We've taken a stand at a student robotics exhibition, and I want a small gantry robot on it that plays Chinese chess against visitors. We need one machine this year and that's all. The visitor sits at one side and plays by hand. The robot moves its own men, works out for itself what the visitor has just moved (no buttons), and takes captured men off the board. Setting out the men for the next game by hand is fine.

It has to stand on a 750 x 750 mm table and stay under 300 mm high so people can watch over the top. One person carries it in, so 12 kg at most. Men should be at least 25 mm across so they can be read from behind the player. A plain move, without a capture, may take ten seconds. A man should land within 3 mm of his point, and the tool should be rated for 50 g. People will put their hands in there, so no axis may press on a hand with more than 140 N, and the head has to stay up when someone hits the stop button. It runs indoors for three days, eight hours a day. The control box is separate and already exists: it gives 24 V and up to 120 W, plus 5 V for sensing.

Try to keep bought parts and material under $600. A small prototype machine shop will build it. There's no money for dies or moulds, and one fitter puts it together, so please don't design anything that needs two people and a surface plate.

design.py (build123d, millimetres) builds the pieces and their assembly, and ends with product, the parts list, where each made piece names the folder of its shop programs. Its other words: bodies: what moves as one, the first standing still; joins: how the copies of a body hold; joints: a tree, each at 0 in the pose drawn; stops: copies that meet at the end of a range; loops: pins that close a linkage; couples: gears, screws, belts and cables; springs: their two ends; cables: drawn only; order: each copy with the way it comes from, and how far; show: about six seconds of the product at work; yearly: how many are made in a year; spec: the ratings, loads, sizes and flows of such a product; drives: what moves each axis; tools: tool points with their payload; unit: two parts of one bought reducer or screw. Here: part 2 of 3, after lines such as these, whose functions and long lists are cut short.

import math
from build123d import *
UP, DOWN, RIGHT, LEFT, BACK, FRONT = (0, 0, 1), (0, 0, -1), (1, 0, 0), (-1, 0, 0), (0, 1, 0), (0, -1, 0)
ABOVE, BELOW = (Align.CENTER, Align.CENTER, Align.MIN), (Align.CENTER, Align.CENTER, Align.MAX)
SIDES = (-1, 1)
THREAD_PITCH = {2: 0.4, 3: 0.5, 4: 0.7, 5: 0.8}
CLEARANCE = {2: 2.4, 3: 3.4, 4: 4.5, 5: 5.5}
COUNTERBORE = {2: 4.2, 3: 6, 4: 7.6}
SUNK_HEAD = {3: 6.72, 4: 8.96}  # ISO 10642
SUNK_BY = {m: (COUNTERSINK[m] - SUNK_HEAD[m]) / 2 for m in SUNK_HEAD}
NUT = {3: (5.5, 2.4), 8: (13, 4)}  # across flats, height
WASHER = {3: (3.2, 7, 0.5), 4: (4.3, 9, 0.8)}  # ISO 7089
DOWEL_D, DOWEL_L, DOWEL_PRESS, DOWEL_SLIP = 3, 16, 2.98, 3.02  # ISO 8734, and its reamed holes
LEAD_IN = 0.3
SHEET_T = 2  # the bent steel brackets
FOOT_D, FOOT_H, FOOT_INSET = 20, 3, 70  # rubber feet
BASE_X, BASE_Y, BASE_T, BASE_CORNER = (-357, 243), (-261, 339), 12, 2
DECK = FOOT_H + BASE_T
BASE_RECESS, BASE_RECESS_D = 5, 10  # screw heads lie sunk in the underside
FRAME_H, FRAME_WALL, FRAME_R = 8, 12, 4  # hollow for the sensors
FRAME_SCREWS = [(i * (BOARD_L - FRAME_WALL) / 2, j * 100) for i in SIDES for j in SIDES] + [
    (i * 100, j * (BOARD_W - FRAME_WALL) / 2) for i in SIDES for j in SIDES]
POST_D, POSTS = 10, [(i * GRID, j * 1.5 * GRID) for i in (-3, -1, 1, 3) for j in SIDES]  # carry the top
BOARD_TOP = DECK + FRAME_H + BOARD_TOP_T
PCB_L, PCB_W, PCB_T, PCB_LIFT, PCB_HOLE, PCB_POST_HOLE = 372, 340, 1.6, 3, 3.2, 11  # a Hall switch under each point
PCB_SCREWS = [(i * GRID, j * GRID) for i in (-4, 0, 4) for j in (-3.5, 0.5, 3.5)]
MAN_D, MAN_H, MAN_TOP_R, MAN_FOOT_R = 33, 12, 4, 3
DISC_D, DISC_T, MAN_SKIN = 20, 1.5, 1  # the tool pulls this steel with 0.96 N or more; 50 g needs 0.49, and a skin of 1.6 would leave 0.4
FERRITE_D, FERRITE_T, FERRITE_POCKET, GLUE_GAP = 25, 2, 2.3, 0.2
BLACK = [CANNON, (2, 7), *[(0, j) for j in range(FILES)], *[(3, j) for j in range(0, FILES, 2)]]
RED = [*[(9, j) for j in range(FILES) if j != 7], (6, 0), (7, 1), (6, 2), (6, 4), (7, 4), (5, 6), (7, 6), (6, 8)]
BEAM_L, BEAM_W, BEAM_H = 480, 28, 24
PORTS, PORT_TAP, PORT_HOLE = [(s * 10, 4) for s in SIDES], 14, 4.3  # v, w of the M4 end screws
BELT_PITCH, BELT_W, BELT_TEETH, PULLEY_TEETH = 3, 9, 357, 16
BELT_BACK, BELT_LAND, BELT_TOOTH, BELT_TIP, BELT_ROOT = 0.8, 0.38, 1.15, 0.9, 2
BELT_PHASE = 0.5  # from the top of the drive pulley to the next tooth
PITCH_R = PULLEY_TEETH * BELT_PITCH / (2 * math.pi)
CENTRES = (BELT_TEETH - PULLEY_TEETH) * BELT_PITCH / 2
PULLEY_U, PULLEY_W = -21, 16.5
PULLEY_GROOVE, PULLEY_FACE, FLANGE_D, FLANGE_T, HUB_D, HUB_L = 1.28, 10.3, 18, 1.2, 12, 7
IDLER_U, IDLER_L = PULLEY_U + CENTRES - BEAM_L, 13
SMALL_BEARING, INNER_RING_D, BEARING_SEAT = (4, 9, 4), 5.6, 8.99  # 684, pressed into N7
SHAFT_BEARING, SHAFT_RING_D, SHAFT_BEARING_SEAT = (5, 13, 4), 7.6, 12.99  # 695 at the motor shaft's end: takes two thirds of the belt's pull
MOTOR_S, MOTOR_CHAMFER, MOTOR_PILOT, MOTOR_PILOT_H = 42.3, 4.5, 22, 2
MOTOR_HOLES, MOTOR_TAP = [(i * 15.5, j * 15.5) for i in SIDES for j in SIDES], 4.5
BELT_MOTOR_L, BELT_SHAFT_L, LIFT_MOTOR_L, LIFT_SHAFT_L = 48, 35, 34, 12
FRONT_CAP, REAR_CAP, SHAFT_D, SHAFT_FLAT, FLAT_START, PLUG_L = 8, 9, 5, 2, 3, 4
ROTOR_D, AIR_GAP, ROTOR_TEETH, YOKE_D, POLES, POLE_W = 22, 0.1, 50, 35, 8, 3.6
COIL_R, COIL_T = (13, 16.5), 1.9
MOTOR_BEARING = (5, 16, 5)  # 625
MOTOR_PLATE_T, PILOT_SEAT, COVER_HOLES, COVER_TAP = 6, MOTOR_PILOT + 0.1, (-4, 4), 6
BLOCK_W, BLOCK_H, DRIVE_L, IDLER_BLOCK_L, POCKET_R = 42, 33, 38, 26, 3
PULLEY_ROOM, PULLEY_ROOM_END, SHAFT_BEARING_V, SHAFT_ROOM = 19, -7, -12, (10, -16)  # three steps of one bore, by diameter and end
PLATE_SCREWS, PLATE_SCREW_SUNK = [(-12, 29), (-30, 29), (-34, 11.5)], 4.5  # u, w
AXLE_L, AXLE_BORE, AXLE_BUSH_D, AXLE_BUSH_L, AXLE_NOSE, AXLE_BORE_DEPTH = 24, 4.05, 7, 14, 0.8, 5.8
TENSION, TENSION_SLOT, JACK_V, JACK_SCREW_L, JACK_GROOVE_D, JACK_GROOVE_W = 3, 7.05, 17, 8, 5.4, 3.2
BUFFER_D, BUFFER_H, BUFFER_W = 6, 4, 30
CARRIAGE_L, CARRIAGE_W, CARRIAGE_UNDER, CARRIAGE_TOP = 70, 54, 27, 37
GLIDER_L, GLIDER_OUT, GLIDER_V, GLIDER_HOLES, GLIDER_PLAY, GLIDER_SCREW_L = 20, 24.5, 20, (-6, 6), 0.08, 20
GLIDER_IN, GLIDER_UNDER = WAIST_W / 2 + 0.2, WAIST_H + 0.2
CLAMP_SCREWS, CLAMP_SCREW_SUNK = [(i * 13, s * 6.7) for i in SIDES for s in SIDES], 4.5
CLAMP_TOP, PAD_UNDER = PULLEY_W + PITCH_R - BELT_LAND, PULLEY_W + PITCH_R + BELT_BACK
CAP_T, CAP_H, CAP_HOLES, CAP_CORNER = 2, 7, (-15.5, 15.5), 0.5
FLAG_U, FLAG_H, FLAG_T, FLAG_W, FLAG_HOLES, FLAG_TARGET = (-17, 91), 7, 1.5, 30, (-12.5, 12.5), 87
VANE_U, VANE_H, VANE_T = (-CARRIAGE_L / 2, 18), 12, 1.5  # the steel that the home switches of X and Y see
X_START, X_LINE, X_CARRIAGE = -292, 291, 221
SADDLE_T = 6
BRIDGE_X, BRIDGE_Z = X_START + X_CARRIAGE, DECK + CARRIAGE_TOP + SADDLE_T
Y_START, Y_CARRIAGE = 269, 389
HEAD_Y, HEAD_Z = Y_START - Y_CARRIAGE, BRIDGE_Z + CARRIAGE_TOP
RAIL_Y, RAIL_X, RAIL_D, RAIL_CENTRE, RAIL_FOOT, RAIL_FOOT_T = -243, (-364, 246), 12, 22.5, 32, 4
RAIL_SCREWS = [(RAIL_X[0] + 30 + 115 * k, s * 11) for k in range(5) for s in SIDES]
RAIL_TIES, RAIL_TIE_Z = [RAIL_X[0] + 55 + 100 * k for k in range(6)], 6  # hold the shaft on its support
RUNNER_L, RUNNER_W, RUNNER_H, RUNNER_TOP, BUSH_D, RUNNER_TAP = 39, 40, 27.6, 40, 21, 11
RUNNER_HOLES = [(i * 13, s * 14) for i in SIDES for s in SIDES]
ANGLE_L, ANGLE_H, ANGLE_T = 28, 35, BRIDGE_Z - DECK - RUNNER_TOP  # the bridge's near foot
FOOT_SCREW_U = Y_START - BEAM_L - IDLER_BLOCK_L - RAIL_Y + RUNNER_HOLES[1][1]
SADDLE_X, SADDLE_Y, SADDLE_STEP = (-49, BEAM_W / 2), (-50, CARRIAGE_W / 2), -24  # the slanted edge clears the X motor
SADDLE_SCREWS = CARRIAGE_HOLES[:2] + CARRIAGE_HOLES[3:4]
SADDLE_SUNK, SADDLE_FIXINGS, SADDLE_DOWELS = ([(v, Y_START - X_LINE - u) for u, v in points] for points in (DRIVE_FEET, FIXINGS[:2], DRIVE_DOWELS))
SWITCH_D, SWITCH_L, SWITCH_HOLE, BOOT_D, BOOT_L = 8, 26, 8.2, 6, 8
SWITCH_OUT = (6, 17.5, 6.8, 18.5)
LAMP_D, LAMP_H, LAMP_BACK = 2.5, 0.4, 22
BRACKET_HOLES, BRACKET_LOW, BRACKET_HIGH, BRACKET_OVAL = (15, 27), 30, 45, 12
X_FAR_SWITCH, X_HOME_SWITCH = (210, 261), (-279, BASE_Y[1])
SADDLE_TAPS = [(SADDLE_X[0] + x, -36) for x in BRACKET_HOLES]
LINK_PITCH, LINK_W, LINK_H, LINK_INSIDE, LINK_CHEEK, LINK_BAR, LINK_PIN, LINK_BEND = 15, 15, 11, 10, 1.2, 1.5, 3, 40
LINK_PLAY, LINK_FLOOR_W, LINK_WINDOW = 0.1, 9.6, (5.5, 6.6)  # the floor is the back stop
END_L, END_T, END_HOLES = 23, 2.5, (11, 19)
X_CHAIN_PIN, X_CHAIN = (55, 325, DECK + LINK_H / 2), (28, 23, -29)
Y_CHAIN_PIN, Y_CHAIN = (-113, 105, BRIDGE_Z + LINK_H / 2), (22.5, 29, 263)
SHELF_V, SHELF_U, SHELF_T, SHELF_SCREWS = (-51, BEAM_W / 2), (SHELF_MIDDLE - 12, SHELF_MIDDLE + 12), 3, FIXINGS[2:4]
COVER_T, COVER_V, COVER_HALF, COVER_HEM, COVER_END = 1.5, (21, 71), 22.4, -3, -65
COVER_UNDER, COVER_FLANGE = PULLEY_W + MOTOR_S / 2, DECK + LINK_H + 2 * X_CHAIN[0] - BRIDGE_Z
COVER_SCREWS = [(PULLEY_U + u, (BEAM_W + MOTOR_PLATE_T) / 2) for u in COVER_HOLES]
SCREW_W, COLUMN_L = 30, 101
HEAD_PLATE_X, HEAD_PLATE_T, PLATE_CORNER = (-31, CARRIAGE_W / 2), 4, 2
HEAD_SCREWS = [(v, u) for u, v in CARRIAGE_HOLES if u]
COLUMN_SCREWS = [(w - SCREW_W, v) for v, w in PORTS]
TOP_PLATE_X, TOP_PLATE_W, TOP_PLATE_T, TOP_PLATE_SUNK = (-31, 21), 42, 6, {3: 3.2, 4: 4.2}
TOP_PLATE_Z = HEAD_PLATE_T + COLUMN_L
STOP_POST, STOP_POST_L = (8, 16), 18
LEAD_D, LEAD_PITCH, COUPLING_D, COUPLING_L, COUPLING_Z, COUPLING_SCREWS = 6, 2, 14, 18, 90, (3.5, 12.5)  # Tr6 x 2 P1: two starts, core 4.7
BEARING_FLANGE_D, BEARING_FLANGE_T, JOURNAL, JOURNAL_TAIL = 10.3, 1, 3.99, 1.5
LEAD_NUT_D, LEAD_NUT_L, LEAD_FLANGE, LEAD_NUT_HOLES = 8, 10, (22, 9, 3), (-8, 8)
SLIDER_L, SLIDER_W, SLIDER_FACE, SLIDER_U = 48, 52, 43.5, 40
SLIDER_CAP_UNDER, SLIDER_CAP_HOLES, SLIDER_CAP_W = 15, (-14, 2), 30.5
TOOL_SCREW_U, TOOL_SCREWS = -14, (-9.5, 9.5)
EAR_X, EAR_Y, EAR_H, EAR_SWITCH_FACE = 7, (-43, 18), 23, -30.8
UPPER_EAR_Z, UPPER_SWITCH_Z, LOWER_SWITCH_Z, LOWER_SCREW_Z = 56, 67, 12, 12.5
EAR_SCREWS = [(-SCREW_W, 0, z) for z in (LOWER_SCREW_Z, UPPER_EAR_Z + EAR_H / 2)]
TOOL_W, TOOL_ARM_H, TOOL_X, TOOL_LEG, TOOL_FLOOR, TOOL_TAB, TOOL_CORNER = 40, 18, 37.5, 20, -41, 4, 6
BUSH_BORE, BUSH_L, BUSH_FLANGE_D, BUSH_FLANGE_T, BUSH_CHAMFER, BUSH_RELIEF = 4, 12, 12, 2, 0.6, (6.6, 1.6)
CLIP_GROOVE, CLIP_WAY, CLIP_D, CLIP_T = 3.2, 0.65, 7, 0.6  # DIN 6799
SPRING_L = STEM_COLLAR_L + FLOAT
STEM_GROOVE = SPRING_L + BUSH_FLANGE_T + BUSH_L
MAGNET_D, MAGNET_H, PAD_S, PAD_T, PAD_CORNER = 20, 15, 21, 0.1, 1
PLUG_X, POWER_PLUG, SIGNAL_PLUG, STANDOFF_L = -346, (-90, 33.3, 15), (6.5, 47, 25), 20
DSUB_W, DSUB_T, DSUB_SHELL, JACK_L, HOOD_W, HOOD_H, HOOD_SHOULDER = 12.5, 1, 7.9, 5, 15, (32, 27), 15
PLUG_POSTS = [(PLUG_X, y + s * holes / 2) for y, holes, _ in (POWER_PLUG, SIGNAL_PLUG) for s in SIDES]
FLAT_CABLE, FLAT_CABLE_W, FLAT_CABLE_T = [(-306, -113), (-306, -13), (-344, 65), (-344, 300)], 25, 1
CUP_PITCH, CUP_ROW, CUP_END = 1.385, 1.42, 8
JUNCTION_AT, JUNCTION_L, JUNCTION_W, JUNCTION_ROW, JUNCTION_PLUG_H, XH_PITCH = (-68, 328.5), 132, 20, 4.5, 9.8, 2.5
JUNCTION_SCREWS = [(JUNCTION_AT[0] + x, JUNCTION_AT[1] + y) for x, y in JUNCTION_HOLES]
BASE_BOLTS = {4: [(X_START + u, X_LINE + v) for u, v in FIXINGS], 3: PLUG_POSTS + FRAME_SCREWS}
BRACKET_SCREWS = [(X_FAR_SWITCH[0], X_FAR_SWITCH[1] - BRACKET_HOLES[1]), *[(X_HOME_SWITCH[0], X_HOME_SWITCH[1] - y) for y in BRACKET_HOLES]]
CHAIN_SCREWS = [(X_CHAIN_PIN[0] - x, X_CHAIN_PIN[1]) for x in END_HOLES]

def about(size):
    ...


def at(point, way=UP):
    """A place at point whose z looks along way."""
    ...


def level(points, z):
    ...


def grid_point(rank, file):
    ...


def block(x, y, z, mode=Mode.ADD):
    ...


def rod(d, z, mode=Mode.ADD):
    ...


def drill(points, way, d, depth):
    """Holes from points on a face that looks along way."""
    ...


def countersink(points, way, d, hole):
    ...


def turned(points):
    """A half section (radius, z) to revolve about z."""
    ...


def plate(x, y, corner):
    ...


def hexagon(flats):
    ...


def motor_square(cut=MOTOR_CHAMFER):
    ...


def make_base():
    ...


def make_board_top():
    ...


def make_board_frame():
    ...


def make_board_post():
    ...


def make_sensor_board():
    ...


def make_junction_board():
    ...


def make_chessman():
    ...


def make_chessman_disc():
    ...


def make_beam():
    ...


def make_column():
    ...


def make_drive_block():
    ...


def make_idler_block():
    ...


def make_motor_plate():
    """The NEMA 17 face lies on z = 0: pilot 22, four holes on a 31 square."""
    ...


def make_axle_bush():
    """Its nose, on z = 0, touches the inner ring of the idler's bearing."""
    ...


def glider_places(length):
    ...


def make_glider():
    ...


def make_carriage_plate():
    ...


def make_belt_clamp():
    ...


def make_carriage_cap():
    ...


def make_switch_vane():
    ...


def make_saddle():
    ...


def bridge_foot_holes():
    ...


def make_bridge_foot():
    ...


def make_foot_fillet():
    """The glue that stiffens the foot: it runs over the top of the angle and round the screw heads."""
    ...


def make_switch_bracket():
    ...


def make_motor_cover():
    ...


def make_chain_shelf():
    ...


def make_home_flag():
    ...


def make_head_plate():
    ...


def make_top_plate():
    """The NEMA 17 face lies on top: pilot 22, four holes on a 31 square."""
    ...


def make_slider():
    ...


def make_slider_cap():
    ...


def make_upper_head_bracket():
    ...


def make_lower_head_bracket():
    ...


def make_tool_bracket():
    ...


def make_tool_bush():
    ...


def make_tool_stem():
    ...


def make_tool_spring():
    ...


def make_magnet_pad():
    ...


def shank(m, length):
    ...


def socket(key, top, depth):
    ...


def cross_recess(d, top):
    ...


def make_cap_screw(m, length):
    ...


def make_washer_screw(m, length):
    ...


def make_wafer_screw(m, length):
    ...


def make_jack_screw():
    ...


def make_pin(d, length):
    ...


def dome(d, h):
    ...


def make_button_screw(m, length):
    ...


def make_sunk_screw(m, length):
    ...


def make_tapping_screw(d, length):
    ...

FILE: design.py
def make_wood_screw(d, length):
    with BuildPart() as screw:
        revolve(turned([(0, 0), (0, -length), (0.1, -length), (d / 2, 1.2 * d - length), (d / 2, -d / 2), (d, 0)]), Axis.Z)
        cross_recess(d, 0)
    return screw.part


def make_nut(m, flats=None, height=None):
    with BuildPart() as nut:
        extrude(hexagon(flats or NUT[m][0]), height or NUT[m][1])
        rod(m, (0, height or NUT[m][1]), Mode.SUBTRACT)
    return nut.part


def make_ring(bore, d, height):
    with BuildPart() as ring:
        rod(d, (0, height))
        if bore:
            rod(bore, (0, height), Mode.SUBTRACT)
    return ring.part


def make_jack_post():
    with BuildPart() as post:
        extrude(hexagon(NUT[3][0]), JACK_L)
        shank(3, 6)
        rod(3, (0.5, JACK_L), Mode.SUBTRACT)
    return post.part


def make_clip():
    with BuildPart() as clip:
        rod(CLIP_D, (0, CLIP_T))
        rod(CLIP_GROOVE, (0, CLIP_T), Mode.SUBTRACT)
        block((0, CLIP_D), about(0.85 * CLIP_GROOVE), (0, CLIP_T), Mode.SUBTRACT)
    return clip.part


def make_rubber_foot(d, h):
    with BuildPart() as foot:
        Cone(0.42 * d, d / 2, h, align=BELOW)
    return foot.part


def make_inner_ring(bearing, land):
    return make_ring(bearing[0], land, bearing[2])


def make_outer_ring(bearing, land, flanged=False):
    _, d, width = bearing
    with BuildPart() as ring:
        rod(d, (0, width))
        if flanged:
            rod(BEARING_FLANGE_D, (0, BEARING_FLANGE_T))
        rod(land + 0.1, (0, width), Mode.SUBTRACT)
        for z in (0, LEAD_IN), (width - LEAD_IN, width):  # the shields lie back from the faces
            rod(d - 1.4, z, Mode.SUBTRACT)
    return ring.part


# Bought: steppers, with the flange on z = 0, the shaft up and the plug toward +y

def bearing_seats(length):
    return [(z, z + MOTOR_BEARING[2]) for z in (1 - MOTOR_BEARING[2], 1.5 - length)]


def make_motor_caps(length):
    with BuildPart() as caps:
        extrude(motor_square(), -FRONT_CAP)
        extrude(Plane.XY.offset(-length) * motor_square(), REAR_CAP)
        chamfer(caps.edges().group_by(Axis.Z)[0], 0.6)
        rod(MOTOR_PILOT, (0, MOTOR_PILOT_H))
        rod(YOKE_D, (REAR_CAP - length - 2.5, 3 - FRONT_CAP), Mode.SUBTRACT)
        rod(8, (-length, MOTOR_PILOT_H), Mode.SUBTRACT)
        for z in bearing_seats(length):
            rod(MOTOR_BEARING[1], (z[0] - (z[1] > 0), z[1]), Mode.SUBTRACT)
        drill(level(MOTOR_HOLES, 0), UP, 3, length)
        drill(level(MOTOR_HOLES, -length), DOWN, 5.8, 2.5)
    return caps.part


def make_motor_stator(length):
    bore = ROTOR_D / 2 + AIR_GAP
    with BuildPart() as stator:
        with BuildSketch(Plane.XY.offset(-FRONT_CAP)):
            add(motor_square(6))
            Circle(YOKE_D / 2, mode=Mode.SUBTRACT)
            Circle(bore + 1.2)
            with PolarLocations(YOKE_D / 4, POLES):
                Rectangle(YOKE_D / 2 + 1, POLE_W)
            with PolarLocations(bore, POLES, 180 / POLES):
                Rectangle(4, 1.8, mode=Mode.SUBTRACT)
            Circle(bore, mode=Mode.SUBTRACT)
            with Locations(*MOTOR_HOLES):
                Circle(1.6, mode=Mode.SUBTRACT)
        extrude(amount=FRONT_CAP + REAR_CAP - length)
    return stator.part


def make_motor_windings(length):
    stack = length - FRONT_CAP - REAR_CAP
    with BuildPart() as coils:
        for k in range(POLES):
            with BuildSketch(Plane.YZ.rotated((0, 0, k * 360 / POLES)).offset(COIL_R[0])):
                with Locations((0, -FRONT_CAP - stack / 2)):
                    RectangleRounded(POLE_W + 2 * COIL_T, stack + 2 * COIL_T, COIL_T)
                    Rectangle(POLE_W, stack, mode=Mode.SUBTRACT)
            extrude(amount=COIL_R[1] - COIL_R[0])
    return coils.part


def make_motor_rotor(length, shaft):
    """Two toothed cups, half a tooth apart, on a disc magnet."""
    cup = (length - FRONT_CAP - REAR_CAP - 2) / 2
    with BuildPart() as rotor:
        rod(SHAFT_D, (1 - length, shaft))
        chamfer(rotor.edges().sort_by(Axis.Z)[-1], LEAD_IN)
        block((SHAFT_FLAT, SHAFT_D), about(SHAFT_D), (FLAT_START, shaft), Mode.SUBTRACT)
        rod(ROTOR_D - 3, (REAR_CAP - length, -FRONT_CAP))
        for z, turn in (-FRONT_CAP - cup, 0), (REAR_CAP - length, 180 / ROTOR_TEETH):
            with BuildSketch(Plane.XY.offset(z)):
                Circle(ROTOR_D / 2)
                with PolarLocations(ROTOR_D / 2, ROTOR_TEETH, turn):
                    Rectangle(1.4, 0.8, mode=Mode.SUBTRACT)
            extrude(amount=cup)
        front, rear = bearing_seats(length)
        rod(7, (rear[1], front[0]))
        for z in front, rear:  # inner rings
            rod(8.5, (z[0] + 0.1, z[1] - 0.1))
    return rotor.part


def make_motor_bearings(length):
    with BuildPart() as bearings:
        for z in bearing_seats(length):
            rod(MOTOR_BEARING[1], z)
            rod(8.6, z, Mode.SUBTRACT)
    return bearings.part


def make_motor_screws(length):
    with BuildPart() as screws:
        with Locations(*[at(p, DOWN) for p in level(MOTOR_HOLES, 2.5 - length)]):
            add(tie_screw(length - MOTOR_TAP - 3))
    return screws.part


def tie_screw(length):
    with BuildPart() as screw:
        dome(5.4, 2.2)
        shank(3, length)
        cross_recess(2.8, 2.2)
    return screw.part


def make_motor_plug(length):
    with BuildPart() as plug:
        block(about(12), (MOTOR_S / 2, MOTOR_S / 2 + PLUG_L), (2 - length, REAR_CAP - length - 2))
    return plug.part


# Bought: belt, pulleys, screw and rail

def belt_point(s, out):
    """The point s along the loop from the top of the drive pulley, and out from the pitch line."""
    wrap, r = math.pi * PITCH_R, PITCH_R + out
    back, s = divmod(s % (BELT_TEETH * BELT_PITCH), CENTRES + wrap)
    turn = max(s - CENTRES, 0) / PITCH_R
    x, y = min(s, CENTRES) + r * math.sin(turn), r * math.cos(turn)
    return (CENTRES - x, -y) if back else (x, y)


def make_belt():
    # An open length, tensioned to 50 N, whose ends butt in the clamp with six teeth each; drawn as a closed loop
    tooth = [(-BELT_ROOT / 2, 0), (-BELT_TIP / 2, BELT_TOOTH), (BELT_TIP / 2, BELT_TOOTH), (BELT_ROOT / 2, 0)]
    inside = [belt_point(BELT_PHASE + k * BELT_PITCH + s, -BELT_LAND - depth) for k in range(BELT_TEETH) for s, depth in tooth]
    with BuildSketch() as back:
        with Locations((CENTRES / 2, 0)):
            SlotCenterToCenter(CENTRES, 2 * (PITCH_R + BELT_BACK))
    with BuildPart() as belt:
        extrude(Face(back.wire(), [Wire.make_polygon(inside)]), BELT_W, dir=UP)
    return belt.part


def toothed_wheel(under, face):
    outside = PITCH_R - BELT_LAND
    with BuildSketch(Plane.XY.offset(under + FLANGE_T)) as teeth:
        Circle(outside)
        with PolarLocations(outside, PULLEY_TEETH):
            SlotOverall(2 * PULLEY_GROOVE, BELT_ROOT, mode=Mode.SUBTRACT)
    extrude(teeth.sketch, face)
    for z in under, under + FLANGE_T + face:
        rod(FLANGE_D, (z, z + FLANGE_T))


def make_pulley():
    with BuildPart() as pulley:
        rod(HUB_D, (0, HUB_L))
        toothed_wheel(HUB_L, PULLEY_FACE)
        rod(SHAFT_D, (0, HUB_L + PULLEY_FACE + 2 * FLANGE_T), Mode.SUBTRACT)
        for way in RIGHT, BACK:
            drill([(0, 0, HUB_L / 2)], -Vector(way), 3, HUB_D)
    return pulley.part


def make_set_screw():
    """M3 x 3, with its tip at the origin."""
    with BuildPart() as screw:
        rod(3, (0, 3))
        chamfer(screw.edges().sort_by(Axis.Z)[0], 0.5)
        socket(1.5, 3, 1.5)
    return screw.part


def make_idler():
    with BuildPart() as idler:
        toothed_wheel(-IDLER_L / 2, IDLER_L - 2 * FLANGE_T)
        rod(SMALL_BEARING[1] - 1.2, about(IDLER_L), Mode.SUBTRACT)
        for s in SIDES:
            drill([(0, 0, s * IDLER_L / 2)], (0, 0, s), BEARING_SEAT, SMALL_BEARING[2])
    return idler.part


def make_lead_screw():
    # The Tr6 x 2 P1 thread of screw and nut is drawn plain
    top, shoulder = COUPLING_Z + COUPLING_L / 2 - 1, SMALL_BEARING[2] - BEARING_FLANGE_T
    groove = -BEARING_FLANGE_T - CLIP_WAY, -BEARING_FLANGE_T
    with BuildPart() as screw:
        rod(JOURNAL, (groove[0] - JOURNAL_TAIL, shoulder))
        rod(SMALL_BEARING[0], (shoulder, top))
        chamfer([screw.edges().sort_by(Axis.Z)[k] for k in (0, -1)], LEAD_IN)
        rod(LEAD_D, (shoulder, COUPLING_Z))
        rod(JOURNAL, groove, Mode.SUBTRACT)
        rod(CLIP_GROOVE, groove)
        block((1.5, LEAD_D), about(LEAD_D), (COUPLING_Z + 1, top), Mode.SUBTRACT)
    return screw.part


def make_lead_nut():
    with BuildPart() as nut:
        with BuildSketch():
            SlotOverall(*LEAD_FLANGE[:2], rotation=90)
        extrude(amount=LEAD_FLANGE[2])
        rod(LEAD_NUT_D, (-LEAD_NUT_L, 0))
        rod(LEAD_D + 0.05, (-LEAD_NUT_L, LEAD_FLANGE[2]), Mode.SUBTRACT)
        drill([(0, y, 0) for y in LEAD_NUT_HOLES], DOWN, CLEARANCE[3], LEAD_FLANGE[2])
    return nut.part


def make_coupling():
    with BuildPart() as coupling:
        rod(COUPLING_D, (0, COUPLING_L))
        chamfer(coupling.edges().filter_by(GeomType.CIRCLE), LEAD_IN)
        rod(SMALL_BEARING[0], (0, COUPLING_L), Mode.SUBTRACT)
        rod(SHAFT_D, (COUPLING_L / 2, COUPLING_L), Mode.SUBTRACT)
        for k in range(4):  # the slits that let it flex
            with Locations(Location((0, 0, 6 + 1.2 * k), (0, 0, 180 * k))):
                Box(COUPLING_D, COUPLING_D, 0.4, align=(Align.MIN, Align.CENTER, Align.MIN), mode=Mode.SUBTRACT)
        drill([(0, 0, z) for z in COUPLING_SCREWS], LEFT, 3, COUPLING_D)
    return coupling.part


def make_rail_support():
    half = [(RAIL_FOOT / 2, 0), (RAIL_FOOT / 2, RAIL_FOOT_T), (7, RAIL_FOOT_T), (3, 14), (3, RAIL_CENTRE)]
    with BuildPart() as support:
        with BuildSketch(Plane.YZ.offset(RAIL_X[0])):
            Polygon(*half, *[(-y, z) for y, z in reversed(half)], align=None)
            with Locations((0, RAIL_CENTRE)):
                Circle(RAIL_D / 2, mode=Mode.SUBTRACT)
        extrude(amount=RAIL_X[1] - RAIL_X[0])
        drill(level(RAIL_SCREWS, 0), DOWN, 4, RAIL_FOOT_T)
        drill([(x, 0, 0) for x in RAIL_TIES], DOWN, 4, RAIL_CENTRE)
        drill([(x, 0, 0) for x in RAIL_TIES], DOWN, COUNTERBORE[4], RAIL_TIE_Z)
    return support.part


def make_rail_shaft():
    with BuildPart() as shaft:
        with BuildSketch(Plane.YZ.offset(RAIL_X[0])):
            with Locations((0, RAIL_CENTRE)):
                Circle(RAIL_D / 2)
        extrude(amount=RAIL_X[1] - RAIL_X[0])
        chamfer(shaft.edges().filter_by(GeomType.CIRCLE), 0.8)
        drill([(x, 0, 0) for x in RAIL_TIES], DOWN, 4, RAIL_CENTRE + 2)
    return shaft.part


def runner_opening():
    with BuildSketch(Plane.YZ) as gap:
        Polygon((0, RAIL_CENTRE), (-19, 0), (19, 0), align=None)
    return gap.sketch


def make_rail_block():
    with BuildPart() as runner:
        block(about(RUNNER_L), about(RUNNER_W), (RUNNER_TOP - RUNNER_H, RUNNER_TOP))
        chamfer(runner.edges().filter_by(Axis.X), 1)
        drill([(RUNNER_L / 2 - 1, 0, RAIL_CENTRE)], RIGHT, BUSH_D, RUNNER_L - 2)
        drill([(RUNNER_L / 2, 0, RAIL_CENTRE)], RIGHT, BUSH_D - 3, RUNNER_L)
        extrude(runner_opening(), RUNNER_L, both=True, mode=Mode.SUBTRACT)
        drill(level(RUNNER_HOLES, RUNNER_TOP), UP, 5, RUNNER_TAP)
        drill([(0, -RUNNER_W / 2, RAIL_CENTRE)], FRONT, 5, 2)  # the screw that sets its play
        extrude(Plane.XZ.offset(RUNNER_W / 2) * Pos(0, RAIL_CENTRE) * hexagon(2.5), -4, mode=Mode.SUBTRACT)
    return runner.part


def make_rail_bush():
    with BuildPart() as bush:
        with BuildSketch(Plane.YZ):
            with Locations((0, RAIL_CENTRE)):
                Circle(BUSH_D / 2)
                Circle(RAIL_D / 2 + 0.03, mode=Mode.SUBTRACT)
        extrude(amount=RUNNER_L / 2 - 1, both=True)
        extrude(runner_opening(), RUNNER_L, both=True, mode=Mode.SUBTRACT)
    return bush.part


# Bought: electrics and chains

def make_magnet_cup():
    with BuildPart() as cup:
        rod(MAGNET_D, (-MAGNET_H, 0))
        rod(MAGNET_D - 3, (-MAGNET_H, -4), Mode.SUBTRACT)
        rod(8, (-MAGNET_H, -4))
        rod(3, (-6, 0), Mode.SUBTRACT)
    return cup.part


def make_magnet_coil():
    with BuildPart() as coil:
        rod(MAGNET_D - 3, (0.2 - MAGNET_H, -4))
        rod(8, (-MAGNET_H, 0), Mode.SUBTRACT)
    return coil.part


def make_switch():
    with BuildPart() as barrel:
        rod(SWITCH_D, (-SWITCH_L, 0))
        chamfer(barrel.edges().filter_by(GeomType.CIRCLE), 0.5)
    return barrel.part


def make_switch_boot():
    with BuildPart() as boot:
        with Locations((0, 0, -SWITCH_L)):
            Cone(BOOT_D / 2 - 0.7, BOOT_D / 2, BOOT_L, align=BELOW)
    return boot.part


def make_switch_lamp():
    with BuildPart() as lamp:
        with Locations(at((0, 0, -LAMP_BACK), FRONT)):
            Cylinder(LAMP_D / 2, SWITCH_D / 2 + LAMP_H, align=ABOVE)
        rod(SWITCH_D, (-SWITCH_L, 0), Mode.SUBTRACT)
    return lamp.part


def cup(contacts, k):
    """x and y of a D-sub's k-th solder cup."""
    return (-1) ** k * CUP_ROW, (k - (contacts - 1) / 2) * CUP_PITCH


def d_shell(holes, grow):
    with BuildSketch() as shell:
        Trapezoid(holes - 8.6 + 2 * grow, DSUB_SHELL + 2 * grow, 80, rotation=90)
        fillet(shell.vertices(), 2.4 + grow)
    return shell.sketch


def d_flange(holes, z):
    extrude(Plane.XY.offset(z) * plate(about(DSUB_W), about(holes + 6), 1), DSUB_T)
    drill([(0, s * holes / 2, z) for s in SIDES], DOWN, 3.1, DSUB_T)


def make_socket(holes, contacts):
    with BuildPart() as female:
        d_flange(holes, 0)
        extrude(Plane.XY.offset(DSUB_T) * d_shell(holes, 0), JACK_L)
        extrude(d_shell(holes, 0.8), -4)
        with Locations(*[cup(contacts, k) for k in range(contacts)]):
            Cylinder(0.7, CUP_END, align=BELOW)
    return female.part


def make_plug(holes):
    with BuildPart() as male:
        d_flange(holes, 0)
        extrude(d_shell(holes, 0.6), 0.3 - JACK_L)
        extrude(d_shell(holes, 0.1), -JACK_L, mode=Mode.SUBTRACT)
    return male.part


def make_hood(holes, height):
    # Two halves and their screws, drawn as one solid
    side = holes / 2
    half = [(side + 3.5, 0), (side + 3.5, HOOD_SHOULDER), (side - 3.2, HOOD_SHOULDER), (side - 3.2, height - 7), (side - 8, height)]
    with BuildPart() as hood:
        with BuildSketch(Plane.YZ):
            Polygon(*half, *[(-y, z) for y, z in reversed(half)], align=None)
        extrude(amount=HOOD_W / 2, both=True)
        chamfer([e for k in (0, -1) for e in hood.edges().group_by(Axis.X)[k] if e.center().Z > 0], 1)
        block(about(HOOD_W - 4), about(holes - 10), (0, HOOD_SHOULDER + 3), Mode.SUBTRACT)
        block(about(4), about(holes - 21), (0, height), Mode.SUBTRACT)  # the ribbon's way out
        drill([(0, s * side, 0) for s in SIDES], DOWN, 3.2, HOOD_SHOULDER)
        for s in SIDES:  # the heads of those screws
            drill([(s * HOOD_W / 2, y, 10) for y in about(holes - 8)], (s, 0, 0), 4, 1)
    return hood.part


def make_flat_cable():
    with BuildPart() as cable:
        with BuildSketch():
            with BuildLine():
                FilletPolyline(FLAT_CABLE, radius=2 * FLAT_CABLE_W)
            trace(line_width=FLAT_CABLE_W)
        extrude(amount=FLAT_CABLE_T)
    return cable.part


def cheeks(x, toward, inner):
    """A pair of round cheeks about the pin at x: the inner ones carry the pins, the outer ones the holes."""
    y = LINK_INSIDE / 2 if inner else LINK_W / 2 - LINK_CHEEK
    for s in SIDES:
        with BuildSketch(Plane.XZ.offset(-s * (y + LINK_CHEEK / 2))) as cheek:
            with Locations((x, 0)):
                Circle(LINK_H / 2)
            with Locations((x + toward * LINK_PITCH / 4, 0)):
                Rectangle(LINK_PITCH / 2, LINK_H)
        extrude(cheek.sketch, LINK_CHEEK / 2, both=True)
        with Locations(at((x if inner else x + LINK_PLAY, s * y, 0), (0, s, 0))):
            if inner:
                Cylinder(LINK_PIN / 2, LINK_W / 2 - y, align=ABOVE)
            else:
                Cylinder(LINK_PIN / 2 + LINK_PLAY, LINK_CHEEK, align=ABOVE, mode=Mode.SUBTRACT)


def link_floor(x):
    """The back stop: when the chain is straight, floor butts on floor under each pin, and the pin bears in its hole."""
    block(x, about(LINK_FLOOR_W), (-LINK_H / 2, LINK_BAR - LINK_H / 2))


def make_chain_link():
    # On its back stops the lower run of the Y chain carries itself: it sags about 4 of the 21 that it has over the men.
    free = LINK_H / 2 + LINK_PLAY
    with BuildPart() as link:
        block((free, LINK_PITCH - free), about(LINK_W), about(LINK_H))
        block((free, LINK_PITCH - 2), about(LINK_INSIDE), (0, LINK_H / 2))
        block((0, LINK_PITCH), about(LINK_INSIDE), about(LINK_H - 2 * LINK_BAR), Mode.SUBTRACT)
        link_floor((0, LINK_PITCH))
        block([LINK_PITCH / 2 + x for x in about(LINK_WINDOW[0])], about(LINK_WINDOW[1]), (-LINK_H, 0), Mode.SUBTRACT)
        cheeks(0, 1, False)
        cheeks(LINK_PITCH, -1, True)
    return link.part


def make_chain_end(toward):
    """The fixed end reaches back from its pins, the moving end on from its holes."""
    x = sorted((toward * (LINK_H / 2 + LINK_PLAY), toward * END_L))
    holes = [(toward * u, 0, END_T - LINK_H / 2) for u in END_HOLES]
    with BuildPart() as end:
        block(x, about(LINK_W), about(LINK_H))
        block(x, about(LINK_INSIDE), (END_T - LINK_H / 2, LINK_H), Mode.SUBTRACT)
        link_floor(sorted((0, toward * END_L)))
        cheeks(0, toward, toward < 0)
        drill(holes, UP, CLEARANCE[3], END_T)
        countersink(holes, UP, SUNK_HEAD[3], CLEARANCE[3])
    return end.part


def chain_pins(chain, travel=0):
    """The pins (along, up) of a chain that runs out, turns over in a half circle and comes back to its moving end."""
    radius, links, end = chain

    def point(s):
        turn = min(max(s - bend, 0) / radius, math.pi)
        return min(s, bend) + radius * math.sin(turn) - max(s - bend - math.pi * radius, 0), radius * (1 - math.cos(turn))

    bend = (links * LINK_PITCH - math.pi * radius + end + travel) / 2
    for _ in range(5):
        pins, s = [(0, 0)], 0
        for _ in range(links):
            for _ in range(6):
                s += LINK_PITCH - math.dist(point(s), pins[-1])
            pins.append(point(s))
        bend += (end + travel - pins[-1][0]) / 2
    return pins


def chain_angles(chain, travel=0):
    pins = chain_pins(chain, travel)
    return [math.degrees(math.atan2(abs(b[1] - a[1]), b[0] - a[0])) for a, b in zip(pins, pins[1:])]


def chain_bends(chain, travel=0):
    angles = chain_angles(chain, travel)
    return [b - a for a, b in zip([0] + angles, angles)]


def chain_places(start, chain):
    """The place of each link, and last that of the moving end."""
    return [start * Location((x, 0, z), (0, -angle, 0)) for (x, z), angle in zip(chain_pins(chain), chain_angles(chain) + [180])]


# Places

X_MODULE = Location((X_START, X_LINE, DECK))
Y_MODULE = Location((BRIDGE_X, Y_START, BRIDGE_Z), (0, 0, -90))
MODULES = (X_MODULE, Y_MODULE)
CARRIAGES = (X_MODULE * Pos(X_CARRIAGE, 0, 0), Y_MODULE * Pos(Y_CARRIAGE, 0, 0))
FAR_ENDS = [m * Pos(BEAM_L, 0, 0) for m in MODULES]
MOTOR_V = BEAM_W / 2 + MOTOR_PLATE_T
MOTOR_PLATES = [m * Location((PULLEY_U, MOTOR_V, PULLEY_W), (90, 0, 0)) for m in MODULES]
MOTORS = [p * Rot(0, 0, 90) for p in MOTOR_PLATES]
ROTORS = [p * Rot(0, 0, -math.degrees(BELT_PHASE / PITCH_R)) for p in MOTORS]
PULLEYS = [p * Pos(0, 0, MOTOR_V - HUB_L - FLANGE_T - PULLEY_FACE / 2) for p in ROTORS]
PULLEY_TIPS = [((SHAFT_FLAT, 0, HUB_L / 2), RIGHT), ((0, SHAFT_D / 2, HUB_L / 2), BACK)]
AXLES = [p * Location((IDLER_U, 0, PULLEY_W), (90, 0, 0)) for p in FAR_ENDS]
IDLERS = [p * Rot(0, 0, math.degrees((CENTRES - BELT_PHASE) % BELT_PITCH / PITCH_R)) for p in AXLES]
IDLER_BEARINGS = [p * Pos(0, 0, z) for p in AXLES for z in (-IDLER_L / 2, IDLER_L / 2 - SMALL_BEARING[2])]
AXLE_BUSHES = [p * at((0, 0, s * IDLER_L / 2), (0, 0, s)) for p in AXLES for s in SIDES]
JACKS = [p * at((IDLER_U - JACK_GROOVE_D / 2 - JACK_SCREW_L, s * JACK_V, PULLEY_W), LEFT) for p in FAR_ENDS for s in SIDES]
SHAFT_BEARINGS = [m * at((PULLEY_U, SHAFT_BEARING_V, PULLEY_W), BACK) for m in MODULES]
VANES = [c * Location((0, s * (CARRIAGE_W + VANE_T) / 2, FLAG_W), (-90 * s, 0, 0)) for c, s in zip(CARRIAGES, (1, -1))]
SADDLE = CARRIAGES[0] * Pos(0, 0, CARRIAGE_TOP)
RAIL = Location((0, RAIL_Y, DECK))
RUNNER = RAIL * Pos(BRIDGE_X, 0, 0)
BRIDGE_FOOT = FAR_ENDS[1] * Pos(IDLER_BLOCK_L, 0, -ANGLE_T)
FLAG = CARRIAGES[1] * Location((0, CARRIAGE_W / 2 + FLAG_T, FLAG_W), (90, 0, 0))
HEAD = Location((BRIDGE_X, HEAD_Y, HEAD_Z))
LEAD_BEARING = HEAD * Pos(0, 0, -BEARING_FLANGE_T)
COLUMN = HEAD * Plane(origin=(-SCREW_W, 0, HEAD_PLATE_T), x_dir=UP, z_dir=RIGHT).location
SLIDER = COLUMN * Pos(SLIDER_U, 0, 0)
TOP_PLATE = HEAD * Pos(0, 0, TOP_PLATE_Z)
LIFT_MOTOR = TOP_PLATE * Plane(origin=(0, 0, TOP_PLATE_T), x_dir=BACK, z_dir=DOWN).location
LIFT_ROTOR = LIFT_MOTOR * Rot(0, 0, 90)
COUPLING_TIPS = [((x, 0, z), RIGHT) for x, z in zip((1.5, SHAFT_FLAT), COUPLING_SCREWS)]
LEAD_NUT = HEAD * Pos(0, 0, HEAD_PLATE_T + SLIDER_U + SLIDER_L / 2 - LEAD_FLANGE[2])
TOOL = HEAD * Pos(SLIDER_FACE - SCREW_W, 0, HEAD_PLATE_T + SLIDER_U + TOOL_SCREW_U)
BUSH = TOOL * Pos(TOOL_X, 0, TOOL_FLOOR)
STEM = BUSH * Pos(0, 0, -BUSH_FLANGE_T - SPRING_L)
PAD = STEM * Pos(0, 0, -MAGNET_H - PAD_T)
GLIDERS = [c * p for c, length in zip((*CARRIAGES, SLIDER), (CARRIAGE_L, CARRIAGE_L, SLIDER_L)) for p in glider_places(length)]
CAPS = [c * Plane(origin=(s * CARRIAGE_L / 2, 0, CARRIAGE_UNDER + CAP_H / 2), x_dir=BACK, z_dir=(s, 0, 0)).location for c in CARRIAGES for s in SIDES]
BRACKETS = [Location((*X_FAR_SWITCH, DECK), (0, 0, -90)), Location((*X_HOME_SWITCH, DECK), (0, 0, -90)),
            BRIDGE_FOOT * Location((FOOT_SCREW_U, RUNNER_HOLES[-1][0] + BRACKET_HOLES[1], ANGLE_T), (0, 0, -90)),
            SADDLE * Pos(SADDLE_X[0], SADDLE_TAPS[0][1], SADDLE_T)]
# Each switch by the middle of its sheet, looking toward its target, and how far its face stands out from there
SWITCH_SEATS = [(BRACKETS[0] * at((SHEET_T / 2, 0, BRACKET_HIGH), LEFT), SWITCH_OUT[0]),
                *[(b * at((SHEET_T / 2, 0, BRACKET_LOW), RIGHT), out) for b, out in zip(BRACKETS[1:], SWITCH_OUT[1:])],
                *[(HEAD * at((0, EAR_Y[0] + SHEET_T / 2, z), BACK), EAR_SWITCH_FACE - EAR_Y[0] - SHEET_T / 2) for z in (LOWER_SWITCH_Z, UPPER_SWITCH_Z)]]
SWITCHES = [seat * Pos(0, 0, out) for seat, out in SWITCH_SEATS]
CHAIN_STARTS = (Location(X_CHAIN_PIN), Location(Y_CHAIN_PIN, (0, 0, -90)))
X_LINKS, Y_LINKS = chain_places(CHAIN_STARTS[0], X_CHAIN), chain_places(CHAIN_STARTS[1], Y_CHAIN)
BOLTED_ENDS = [(X_LINKS[-1], 1, COVER_T), (CHAIN_STARTS[1], -1, SHELF_T), (Y_LINKS[-1], 1, SHEET_T)]  # place, way, what it is bolted to
SOCKETS = [Location((PLUG_X, y, DECK + STANDOFF_L)) for y, _, _ in (POWER_PLUG, SIGNAL_PLUG)]
PLUG_Z = DSUB_T + JACK_L

JUNCTION = Location((*JUNCTION_AT, DECK + PCB_LIFT))
MEN = [Location((*grid_point(*p), BOARD_TOP)) for p in BLACK + RED]
FEET = [(x, y, FOOT_H) for x in (BASE_X[0] + FOOT_INSET, BASE_X[1] - FOOT_INSET) for y in (BASE_Y[0] + FOOT_INSET, BASE_Y[1] - FOOT_INSET)]
UNDER_DECK = FOOT_H + BASE_RECESS

if __name__ == "__main__":
    man, disc, ferrite = make_chessman(), make_chessman_disc(), make_ring(0, FERRITE_D, FERRITE_T)
    beam, drive_block, idler_block, motor_plate = make_beam(), make_drive_block(), make_idler_block(), make_motor_plate()
    carriage_plate, glider, belt_clamp, carriage_cap = make_carriage_plate(), make_glider(), make_belt_clamp(), make_carriage_cap()
    belt, pulley, set_screw = make_belt(), make_pulley(), make_set_screw()
    idler, axle, axle_bush, jack_screw = make_idler(), make_pin(SMALL_BEARING[0], AXLE_L), make_axle_bush(), make_jack_screw()
    caps, stator, windings = make_motor_caps(BELT_MOTOR_L), make_motor_stator(BELT_MOTOR_L), make_motor_windings(BELT_MOTOR_L)
    rotor, bearings = make_motor_rotor(BELT_MOTOR_L, BELT_SHAFT_L), make_motor_bearings(BELT_MOTOR_L)
    ties, motor_plug = make_motor_screws(BELT_MOTOR_L), make_motor_plug(BELT_MOTOR_L)
    inner_ring, outer_ring = make_inner_ring(SMALL_BEARING, INNER_RING_D), make_outer_ring(SMALL_BEARING, INNER_RING_D)
    shaft_inner_ring, shaft_outer_ring = make_inner_ring(SHAFT_BEARING, SHAFT_RING_D), make_outer_ring(SHAFT_BEARING, SHAFT_RING_D)
    buffer, vane, dowel = make_rubber_foot(BUFFER_D, BUFFER_H), make_switch_vane(), make_pin(DOWEL_D, DOWEL_L)
    glider_screw, wafer_screw = make_washer_screw(3, GLIDER_SCREW_L), make_wafer_screw(4, 8)
    bracket, switch, switch_boot, panel_nut = make_switch_bracket(), make_switch(), make_switch_boot(), make_nut(8)
    link, fixed_end, moving_end, slider_cap = make_chain_link(), make_chain_end(-1), make_chain_end(1), make_slider_cap()
    post, foot, standoff, jack_post = make_board_post(), make_rubber_foot(FOOT_D, FOOT_H), make_nut(3, height=STANDOFF_L), make_jack_post()
    nut_m3, washer_m3, washer_m4 = make_nut(3), make_ring(*WASHER[3]), make_ring(*WASHER[4])
    board_spacer, wood_screw = make_ring(PCB_HOLE, 6, PCB_LIFT), make_wood_screw(3, 12)
    cap = {size: make_cap_screw(*size) for size in [(2, 12), (3, 6), (3, 8), (3, 16), (3, 20), (3, 35), (4, 12), (4, 14), (4, 16), (4, 35), (4, 40), (4, 50), (5, 8), (5, 12)]}
    button = {size: make_button_screw(*size) for size in [(3, 6), (3, 8), (4, 8), (4, 10)]}
    sunk = {size: make_sunk_screw(*size) for size in [(3, 8), (3, 10), (4, 12)]}
    tapping = {size: make_tapping_screw(*size) for size in [(2.9, 13), (3.5, 13), (4.8, 13)]}
    assembly = Compound(children=[
        Location((0, 0, FOOT_H)) * make_base(),  # Base-1
        *[Location(p) * foot for p in FEET],  # Rubber foot
        Location((0, 0, DECK)) * make_board_frame(),  # Board frame-1
        Location((0, 0, DECK + FRAME_H)) * make_board_top(),  # Board top-1
        *[Location(p) * post for p in level(POSTS, DECK)],  # Board post
        *[at(p, DOWN) * tapping[2.9, 13] for p in level(FRAME_SCREWS, UNDER_DECK)],  # Frame screw
        Location((0, 0, DECK + PCB_LIFT)) * make_sensor_board(),  # Sensor board-1
        JUNCTION * make_junction_board(),  # Junction board-1
        *[Location(p) * board_spacer for p in level(PCB_SCREWS + JUNCTION_SCREWS, DECK)],  # Board spacer
        *[Location(p) * tapping[2.9, 13] for p in level(PCB_SCREWS + JUNCTION_SCREWS, DECK + PCB_LIFT + PCB_T)],  # Board screw
        *[p * man for p in MEN],  # Chessman
        *[p * Pos(0, 0, MAN_H - MAN_SKIN - DISC_T) * disc for p in MEN],  # Chessman disc
        *[p * Pos(0, 0, FERRITE_POCKET - FERRITE_T) * ferrite for p in MEN],  # Chessman magnet

        *[m * beam for m in MODULES],  # Beam
        *[m * drive_block for m in MODULES],  # Drive block
        *[m * at((-DRIVE_L, v, w), LEFT) * cap[4, 50] for m in MODULES for v, w in PORTS],  # Drive block screw
        *[p * shaft_inner_ring for p in SHAFT_BEARINGS],  # Shaft bearing inner ring
        *[p * shaft_outer_ring for p in SHAFT_BEARINGS],  # Shaft bearing outer ring
        *[p * motor_plate for p in MOTOR_PLATES],  # Motor plate
        *[m * at((u, PLATE_SCREW_SUNK - BLOCK_W / 2, w), FRONT) * cap[3, 35] for m in MODULES for u, w in PLATE_SCREWS],  # Motor plate screw
        *[p * Pos(x, y, MOTOR_PLATE_T - SUNK_BY[3]) * sunk[3, 10] for p in MOTORS for x, y in MOTOR_HOLES],  # Belt motor screw
        *[p * caps for p in MOTORS],  # Belt motor caps
        *[p * stator for p in MOTORS],  # Belt motor stator
        *[p * windings for p in MOTORS],  # Belt motor windings
        *[p * bearings for p in MOTORS],  # Belt motor bearings
        *[p * ties for p in MOTORS],  # Belt motor ties
        *[p * motor_plug for p in MOTORS],  # Belt motor plug
        *[p * rotor for p in ROTORS],  # Belt motor rotor
        *[p * pulley for p in PULLEYS],  # Drive pulley
        *[p * at(*tip) * set_screw for p in PULLEYS for tip in PULLEY_TIPS],  # Pulley set screw
        *[m * Location((PULLEY_U, BELT_W / 2, PULLEY_W), (90, 0, 0)) * belt for m in MODULES],  # Belt
        *[p * idler_block for p in FAR_ENDS],  # Idler block
        *[FAR_ENDS[0] * at((IDLER_BLOCK_L, v, w), RIGHT) * cap[4, 35] for v, w in PORTS],  # Idler block screw
        *[p * idler for p in IDLERS],  # Idler pulley
        *[p * inner_ring for p in IDLER_BEARINGS],  # Bearing inner ring
        *[p * outer_ring for p in IDLER_BEARINGS],  # Bearing outer ring
        *[p * Pos(0, 0, -AXLE_L / 2) * axle for p in AXLES],  # Idler axle
        *[p * axle_bush for p in AXLE_BUSHES],  # Axle bush
        *[p * jack_screw for p in JACKS],  # Jack screw
        *[m * at((u, 0, BUFFER_W), way) * buffer for m in MODULES for u, way in ((0, LEFT), (BEAM_L, RIGHT))],  # Buffer
        *[c * carriage_plate for c in CARRIAGES],  # Carriage plate
        *[p * glider for p in GLIDERS],  # Glider
        *[p * at((u, GLIDER_V, GLIDER_UNDER), DOWN) * glider_screw for p in GLIDERS for u in GLIDER_HOLES],  # Glider screw
        *[c * Pos(0, 0, CLAMP_TOP) * belt_clamp for c in CARRIAGES],  # Belt clamp
        *[c * Pos(u, v, CARRIAGE_TOP - CLAMP_SCREW_SUNK) * cap[2, 12] for c in CARRIAGES for u, v in CLAMP_SCREWS],  # Clamp screw
        *[p * carriage_cap for p in CAPS],  # Carriage cap
        *[p * Pos(v, 0, CAP_T) * button[3, 8] for p in CAPS for v in CAP_HOLES],  # Carriage cap screw
        *[p * Pos(0, 0, -VANE_T / 2) * vane for p in VANES],  # Switch vane
        *[p * Pos(u, 0, VANE_T / 2) * button[3, 8] for p in VANES for u in FLAG_HOLES],  # Vane screw
        *[at(p, DOWN) * washer_m4 for p in level(BASE_BOLTS[4], UNDER_DECK)],  # Module washer
        *[at(p, DOWN) * cap[4, 14] for p in level(BASE_BOLTS[4], UNDER_DECK - WASHER[4][2])],  # Module screw

        RAIL * make_rail_support(),  # Rail support-1
        RAIL * make_rail_shaft(),  # Rail shaft-1
        *[RAIL * at((x, 0, RAIL_TIE_Z), DOWN) * cap[4, 16] for x in RAIL_TIES],  # Rail tie
        RUNNER * make_rail_block(),  # Rail block-1
        RUNNER * make_rail_bush(),  # Rail bush-1
        *[RAIL * Pos(x, y, RAIL_FOOT_T) * tapping[3.5, 13] for x, y in RAIL_SCREWS],  # Rail screw

        SADDLE * make_saddle(),  # Saddle-1
        *[SADDLE * Pos(x, y, (SADDLE_T - DOWEL_L) / 2) * dowel for x, y in SADDLE_DOWELS],  # Saddle dowel
        *[SADDLE * Pos(x, y, SADDLE_T) * cap[4, 14] for x, y in SADDLE_SCREWS],  # Saddle screw
        *[SADDLE * at((x, y, SUNK_BY[4]), DOWN) * sunk[4, 12] for x, y in SADDLE_SUNK],  # Bridge screw
        *[SADDLE * at(p, DOWN) * cap[4, 12] for p in level(SADDLE_FIXINGS, 0)],  # Beam screw
        BRIDGE_FOOT * make_bridge_foot(),  # Bridge foot-1
        *[BRIDGE_FOOT * at(p, RIGHT) * cap[4, 40] for p in bridge_foot_holes()[1]],  # Foot screw
        *[BRIDGE_FOOT * Pos(u, v, w + SHEET_T * (v > 0)) * cap[5, 12] for u, v, w in bridge_foot_holes()[0]],  # Rail block screw
        BRIDGE_FOOT * make_foot_fillet(),  # Foot fillet-1
        Y_MODULE * make_motor_cover(),  # Motor cover-1
        *[Y_MODULE * Pos(u, v, COVER_UNDER + COVER_T) * button[3, 6] for u, v in COVER_SCREWS],  # Cover screw
        Y_MODULE * Pos(0, 0, -SHELF_T) * make_chain_shelf(),  # Chain shelf-1
        *[Y_MODULE * at(p, DOWN) * button[4, 8] for p in level(SHELF_SCREWS, -SHELF_T)],  # Shelf screw
        FLAG * make_home_flag(),  # Home flag-1
        *[FLAG * at((u, 0, 0), DOWN) * button[3, 8] for u in FLAG_HOLES],  # Flag screw
        FLAG * at((FLAG_TARGET, 0, 0), DOWN) * cap[3, 6],  # Target screw-1
        FLAG * Pos(FLAG_TARGET, 0, FLAG_T) * nut_m3,  # Target nut-1

        HEAD * make_head_plate(),  # Head plate-1
        *[HEAD * Pos(x, y, HEAD_PLATE_T - SUNK_BY[4]) * sunk[4, 12] for x, y in HEAD_SCREWS],  # Head screw
        COLUMN * make_column(),  # Column-1
        *[HEAD * at((x, y, SUNK_BY[4]), DOWN) * sunk[4, 12] for x, y in COLUMN_SCREWS],  # Column screw
        TOP_PLATE * make_top_plate(),  # Top plate-1
        *[TOP_PLATE * Pos(x, y, TOP_PLATE_T - TOP_PLATE_SUNK[4]) * cap[4, 12] for x, y in COLUMN_SCREWS],  # Top plate screw
        *[TOP_PLATE * at((x, y, TOP_PLATE_SUNK[3]), DOWN) * cap[3, 6] for x, y in MOTOR_HOLES],  # Lift motor screw
        TOP_PLATE * Pos(*STOP_POST, -STOP_POST_L) * make_nut(3, height=STOP_POST_L),  # Stop post-1
        TOP_PLATE * Pos(*STOP_POST, TOP_PLATE_T - SUNK_BY[3]) * sunk[3, 10],  # Stop post screw-1
        LIFT_MOTOR * make_motor_caps(LIFT_MOTOR_L),  # Lift motor caps-1
        LIFT_MOTOR * make_motor_stator(LIFT_MOTOR_L),  # Lift motor stator-1
        LIFT_MOTOR * make_motor_windings(LIFT_MOTOR_L),  # Lift motor windings-1
        LIFT_MOTOR * make_motor_bearings(LIFT_MOTOR_L),  # Lift motor bearings-1
        LIFT_MOTOR * make_motor_screws(LIFT_MOTOR_L),  # Lift motor ties-1
        LIFT_MOTOR * make_motor_plug(LIFT_MOTOR_L),  # Lift motor plug-1
        LIFT_ROTOR * make_motor_rotor(LIFT_MOTOR_L, LIFT_SHAFT_L),  # Lift motor rotor-1
        HEAD * Pos(0, 0, COUPLING_Z) * make_coupling(),  # Coupling-1
        *[HEAD * Pos(0, 0, COUPLING_Z) * at(*tip) * set_screw for tip in COUPLING_TIPS],  # Coupling set screw
        HEAD * make_lead_screw(),  # Lead screw-1
        LEAD_BEARING * inner_ring,  # Lead bearing inner ring-1
        LEAD_BEARING * make_outer_ring(SMALL_BEARING, INNER_RING_D, flanged=True),  # Lead bearing outer ring-1
        LEAD_BEARING * Pos(0, 0, -CLIP_T) * make_clip(),  # Lead screw clip-1
        LEAD_NUT * make_lead_nut(),  # Lead nut-1
        *[LEAD_NUT * Pos(0, y, LEAD_FLANGE[2]) * button[3, 8] for y in LEAD_NUT_HOLES],  # Lead nut screw
        SLIDER * make_slider(),  # Slider-1
        *[SLIDER * Location((0, v, 0), (90, 0, 0)) * slider_cap for v in (-SLIDER_W / 2, SLIDER_W / 2 + CAP_T)],  # Slider cap
        *[SLIDER * at((u, -SLIDER_W / 2 - CAP_T, SLIDER_CAP_W), FRONT) * button[4, 8] for u in SLIDER_CAP_HOLES],  # Slider cap screw
        *[SLIDER * at((u, SLIDER_W / 2 + CAP_T, SLIDER_CAP_W), BACK) * wafer_screw for u in SLIDER_CAP_HOLES],  # Wafer screw
        HEAD * make_lower_head_bracket(),  # Lower head bracket-1
        HEAD * make_upper_head_bracket(),  # Upper head bracket-1
        *[HEAD * at((x - SHEET_T, y, z), LEFT) * button[4, 10] for x, y, z in EAR_SCREWS],  # Head bracket screw

        TOOL * make_tool_bracket(),  # Tool bracket-1
        *[TOOL * at((SHEET_T, y, 0), RIGHT) * cap[3, 8] for y in TOOL_SCREWS],  # Tool screw
        BUSH * make_tool_bush(),  # Tool bush-1
        BUSH * Pos(0, 0, SHEET_T) * panel_nut,  # Bush nut-1
        STEM * make_tool_stem(),  # Tool stem-1
        STEM * make_tool_spring(),  # Tool spring-1
        STEM * Pos(0, 0, STEM_GROOVE) * make_clip(),  # Stem clip-1
        STEM * make_magnet_cup(),  # Electromagnet cup-1
        STEM * make_magnet_coil(),  # Electromagnet coil-1
        PAD * make_magnet_pad(),  # Magnet pad-1

        *[p * bracket for p in BRACKETS],  # Switch bracket
        *[Location(p) * tapping[4.8, 13] for p in level(BRACKET_SCREWS, DECK + SHEET_T)],  # Bracket wood screw
        *[SADDLE * Pos(x, y, SADDLE_T + SHEET_T) * cap[5, 8] for x, y in SADDLE_TAPS],  # Bracket screw
        *[p * switch for p in SWITCHES],  # Proximity switch
        *[p * switch_boot for p in SWITCHES],  # Switch boot
        SWITCHES[2] * make_switch_lamp(),  # Switch lamp-1
        *[seat * Pos(0, 0, z) * panel_nut for seat, _ in SWITCH_SEATS for z in (-SHEET_T / 2 - NUT[8][1], SHEET_T / 2)],  # Switch nut
        *[p * fixed_end for p in CHAIN_STARTS],  # Chain fixed end
        *[p * link for p in X_LINKS[:-1] + Y_LINKS[:-1]],  # Chain link
        *[p * moving_end for p in (X_LINKS[-1], Y_LINKS[-1])],  # Chain moving end
        *[Location(p) * wood_screw for p in level(CHAIN_SCREWS, DECK + END_T - (SUNK_HEAD[3] - 6) / 2)],  # Chain wood screw
        *[p * Pos(s * x, 0, END_T - LINK_H / 2) * sunk[3, 8] for p, s, _ in BOLTED_ENDS for x in END_HOLES],  # Chain screw
        *[p * at((s * x, 0, -LINK_H / 2 - t), DOWN) * nut_m3 for p, s, t in BOLTED_ENDS for x in END_HOLES],  # Chain nut

        *[Location(p) * standoff for p in level(PLUG_POSTS, DECK)],  # Socket post
        *[at(p, DOWN) * washer_m3 for p in level(PLUG_POSTS, UNDER_DECK)],  # Post washer
        *[at(p, DOWN) * cap[3, 16] for p in level(PLUG_POSTS, UNDER_DECK - WASHER[3][2])],  # Post screw
        SOCKETS[0] * make_socket(*POWER_PLUG[1:]),  # Power socket-1
        SOCKETS[1] * make_socket(*SIGNAL_PLUG[1:]),  # Signal socket-1
        *[Location(p) * jack_post for p in level(PLUG_POSTS, DECK + STANDOFF_L + DSUB_T)],  # Jack post
        SOCKETS[0] * Pos(0, 0, PLUG_Z) * make_plug(POWER_PLUG[1]),  # Power plug-1
        SOCKETS[1] * Pos(0, 0, PLUG_Z) * make_plug(SIGNAL_PLUG[1]),  # Signal plug-1
        SOCKETS[0] * Pos(0, 0, PLUG_Z + DSUB_T) * make_hood(POWER_PLUG[1], HOOD_H[0]),  # Power hood-1
        SOCKETS[1] * Pos(0, 0, PLUG_Z + DSUB_T) * make_hood(SIGNAL_PLUG[1], HOOD_H[1]),  # Signal hood-1
        *[Location(p) * cap[3, 20] for p in level(PLUG_POSTS, DECK + STANDOFF_L + PLUG_Z + DSUB_T + HOOD_SHOULDER)],  # Hood screw
        Location((0, 0, DECK)) * make_flat_cable(),  # Flat cable-1
    ])


# The product

def copies(name, first, last=None):
    return [f"{name}-{k}" for k in range(first, (last or first) + 1)]


def nth(k, **counts):
    """The k-th set, from 0, of each of these pieces."""
    return [c for name, n in counts.items() for c in copies(name.replace("_", " "), k * n + 1, k * n + n)]


def spot(place, *offset):
    return [round(v, 3) for v in (place * Pos(*offset) if offset else place).position]


def heading(place, way):
    return [round(v, 3) for v in (place * Pos(*way)).position - place.position]


def thread(male, d, start, end, pitch=None):
    return {"male": male, "d": d, "pitch": pitch or THREAD_PITCH[d], "from": list(start), "to": list(end)}


def made(name, material, finish, **more):
    return {name: {"folder": name.lower().replace(" ", "_"), "material": material, "finish": finish, **more}}


def unit(what, material, finish, grams, **more):
    return {"bought": what, "material": material, "finish": finish, "grams": grams, **more}


def stepper(name, what, stator, windings, rotor, ties):
    taps = [thread(False, 3, (x, y, 0), (x, y, -MOTOR_TAP)) for x, y in MOTOR_HOLES]
    return {f"{name} caps": unit(what, "die-cast aluminium", "aluminium", 58, threads=taps),
            f"{name} stator": unit(what, "laminated steel", "black paint", stator),
            f"{name} windings": unit(what, "copper", "copper", windings),
            f"{name} rotor": unit(what, "laminated steel", "ground steel", rotor),
            f"{name} bearings": unit(what, "bearing steel", "steel", 7),
            f"{name} ties": unit(what, "steel", "zinc steel", ties),
            f"{name} plug": unit(what, "PA6", "black plastic", 0.4)}


def standoff_unit(length):
    return unit(f"brass hexagon standoff M3 x {length}, tapped through", "brass", "brass", round(0.17 * length, 1),
                threads=[thread(False, 3, (0, 0, z), (0, 0, length / 2)) for z in (0, length)])


def set_screw_holes(tips, reach):
    return [thread(False, 3, tip, Vector(tip) + Vector(way) * reach) for tip, way in tips]


ALUMINIUM, STEEL, BRIGHT, BLACK_METAL, WHITE = "aluminium 6061-T6", "structural steel S355", "aluminium", "#161616 paint", "#f0f0f2 plastic"
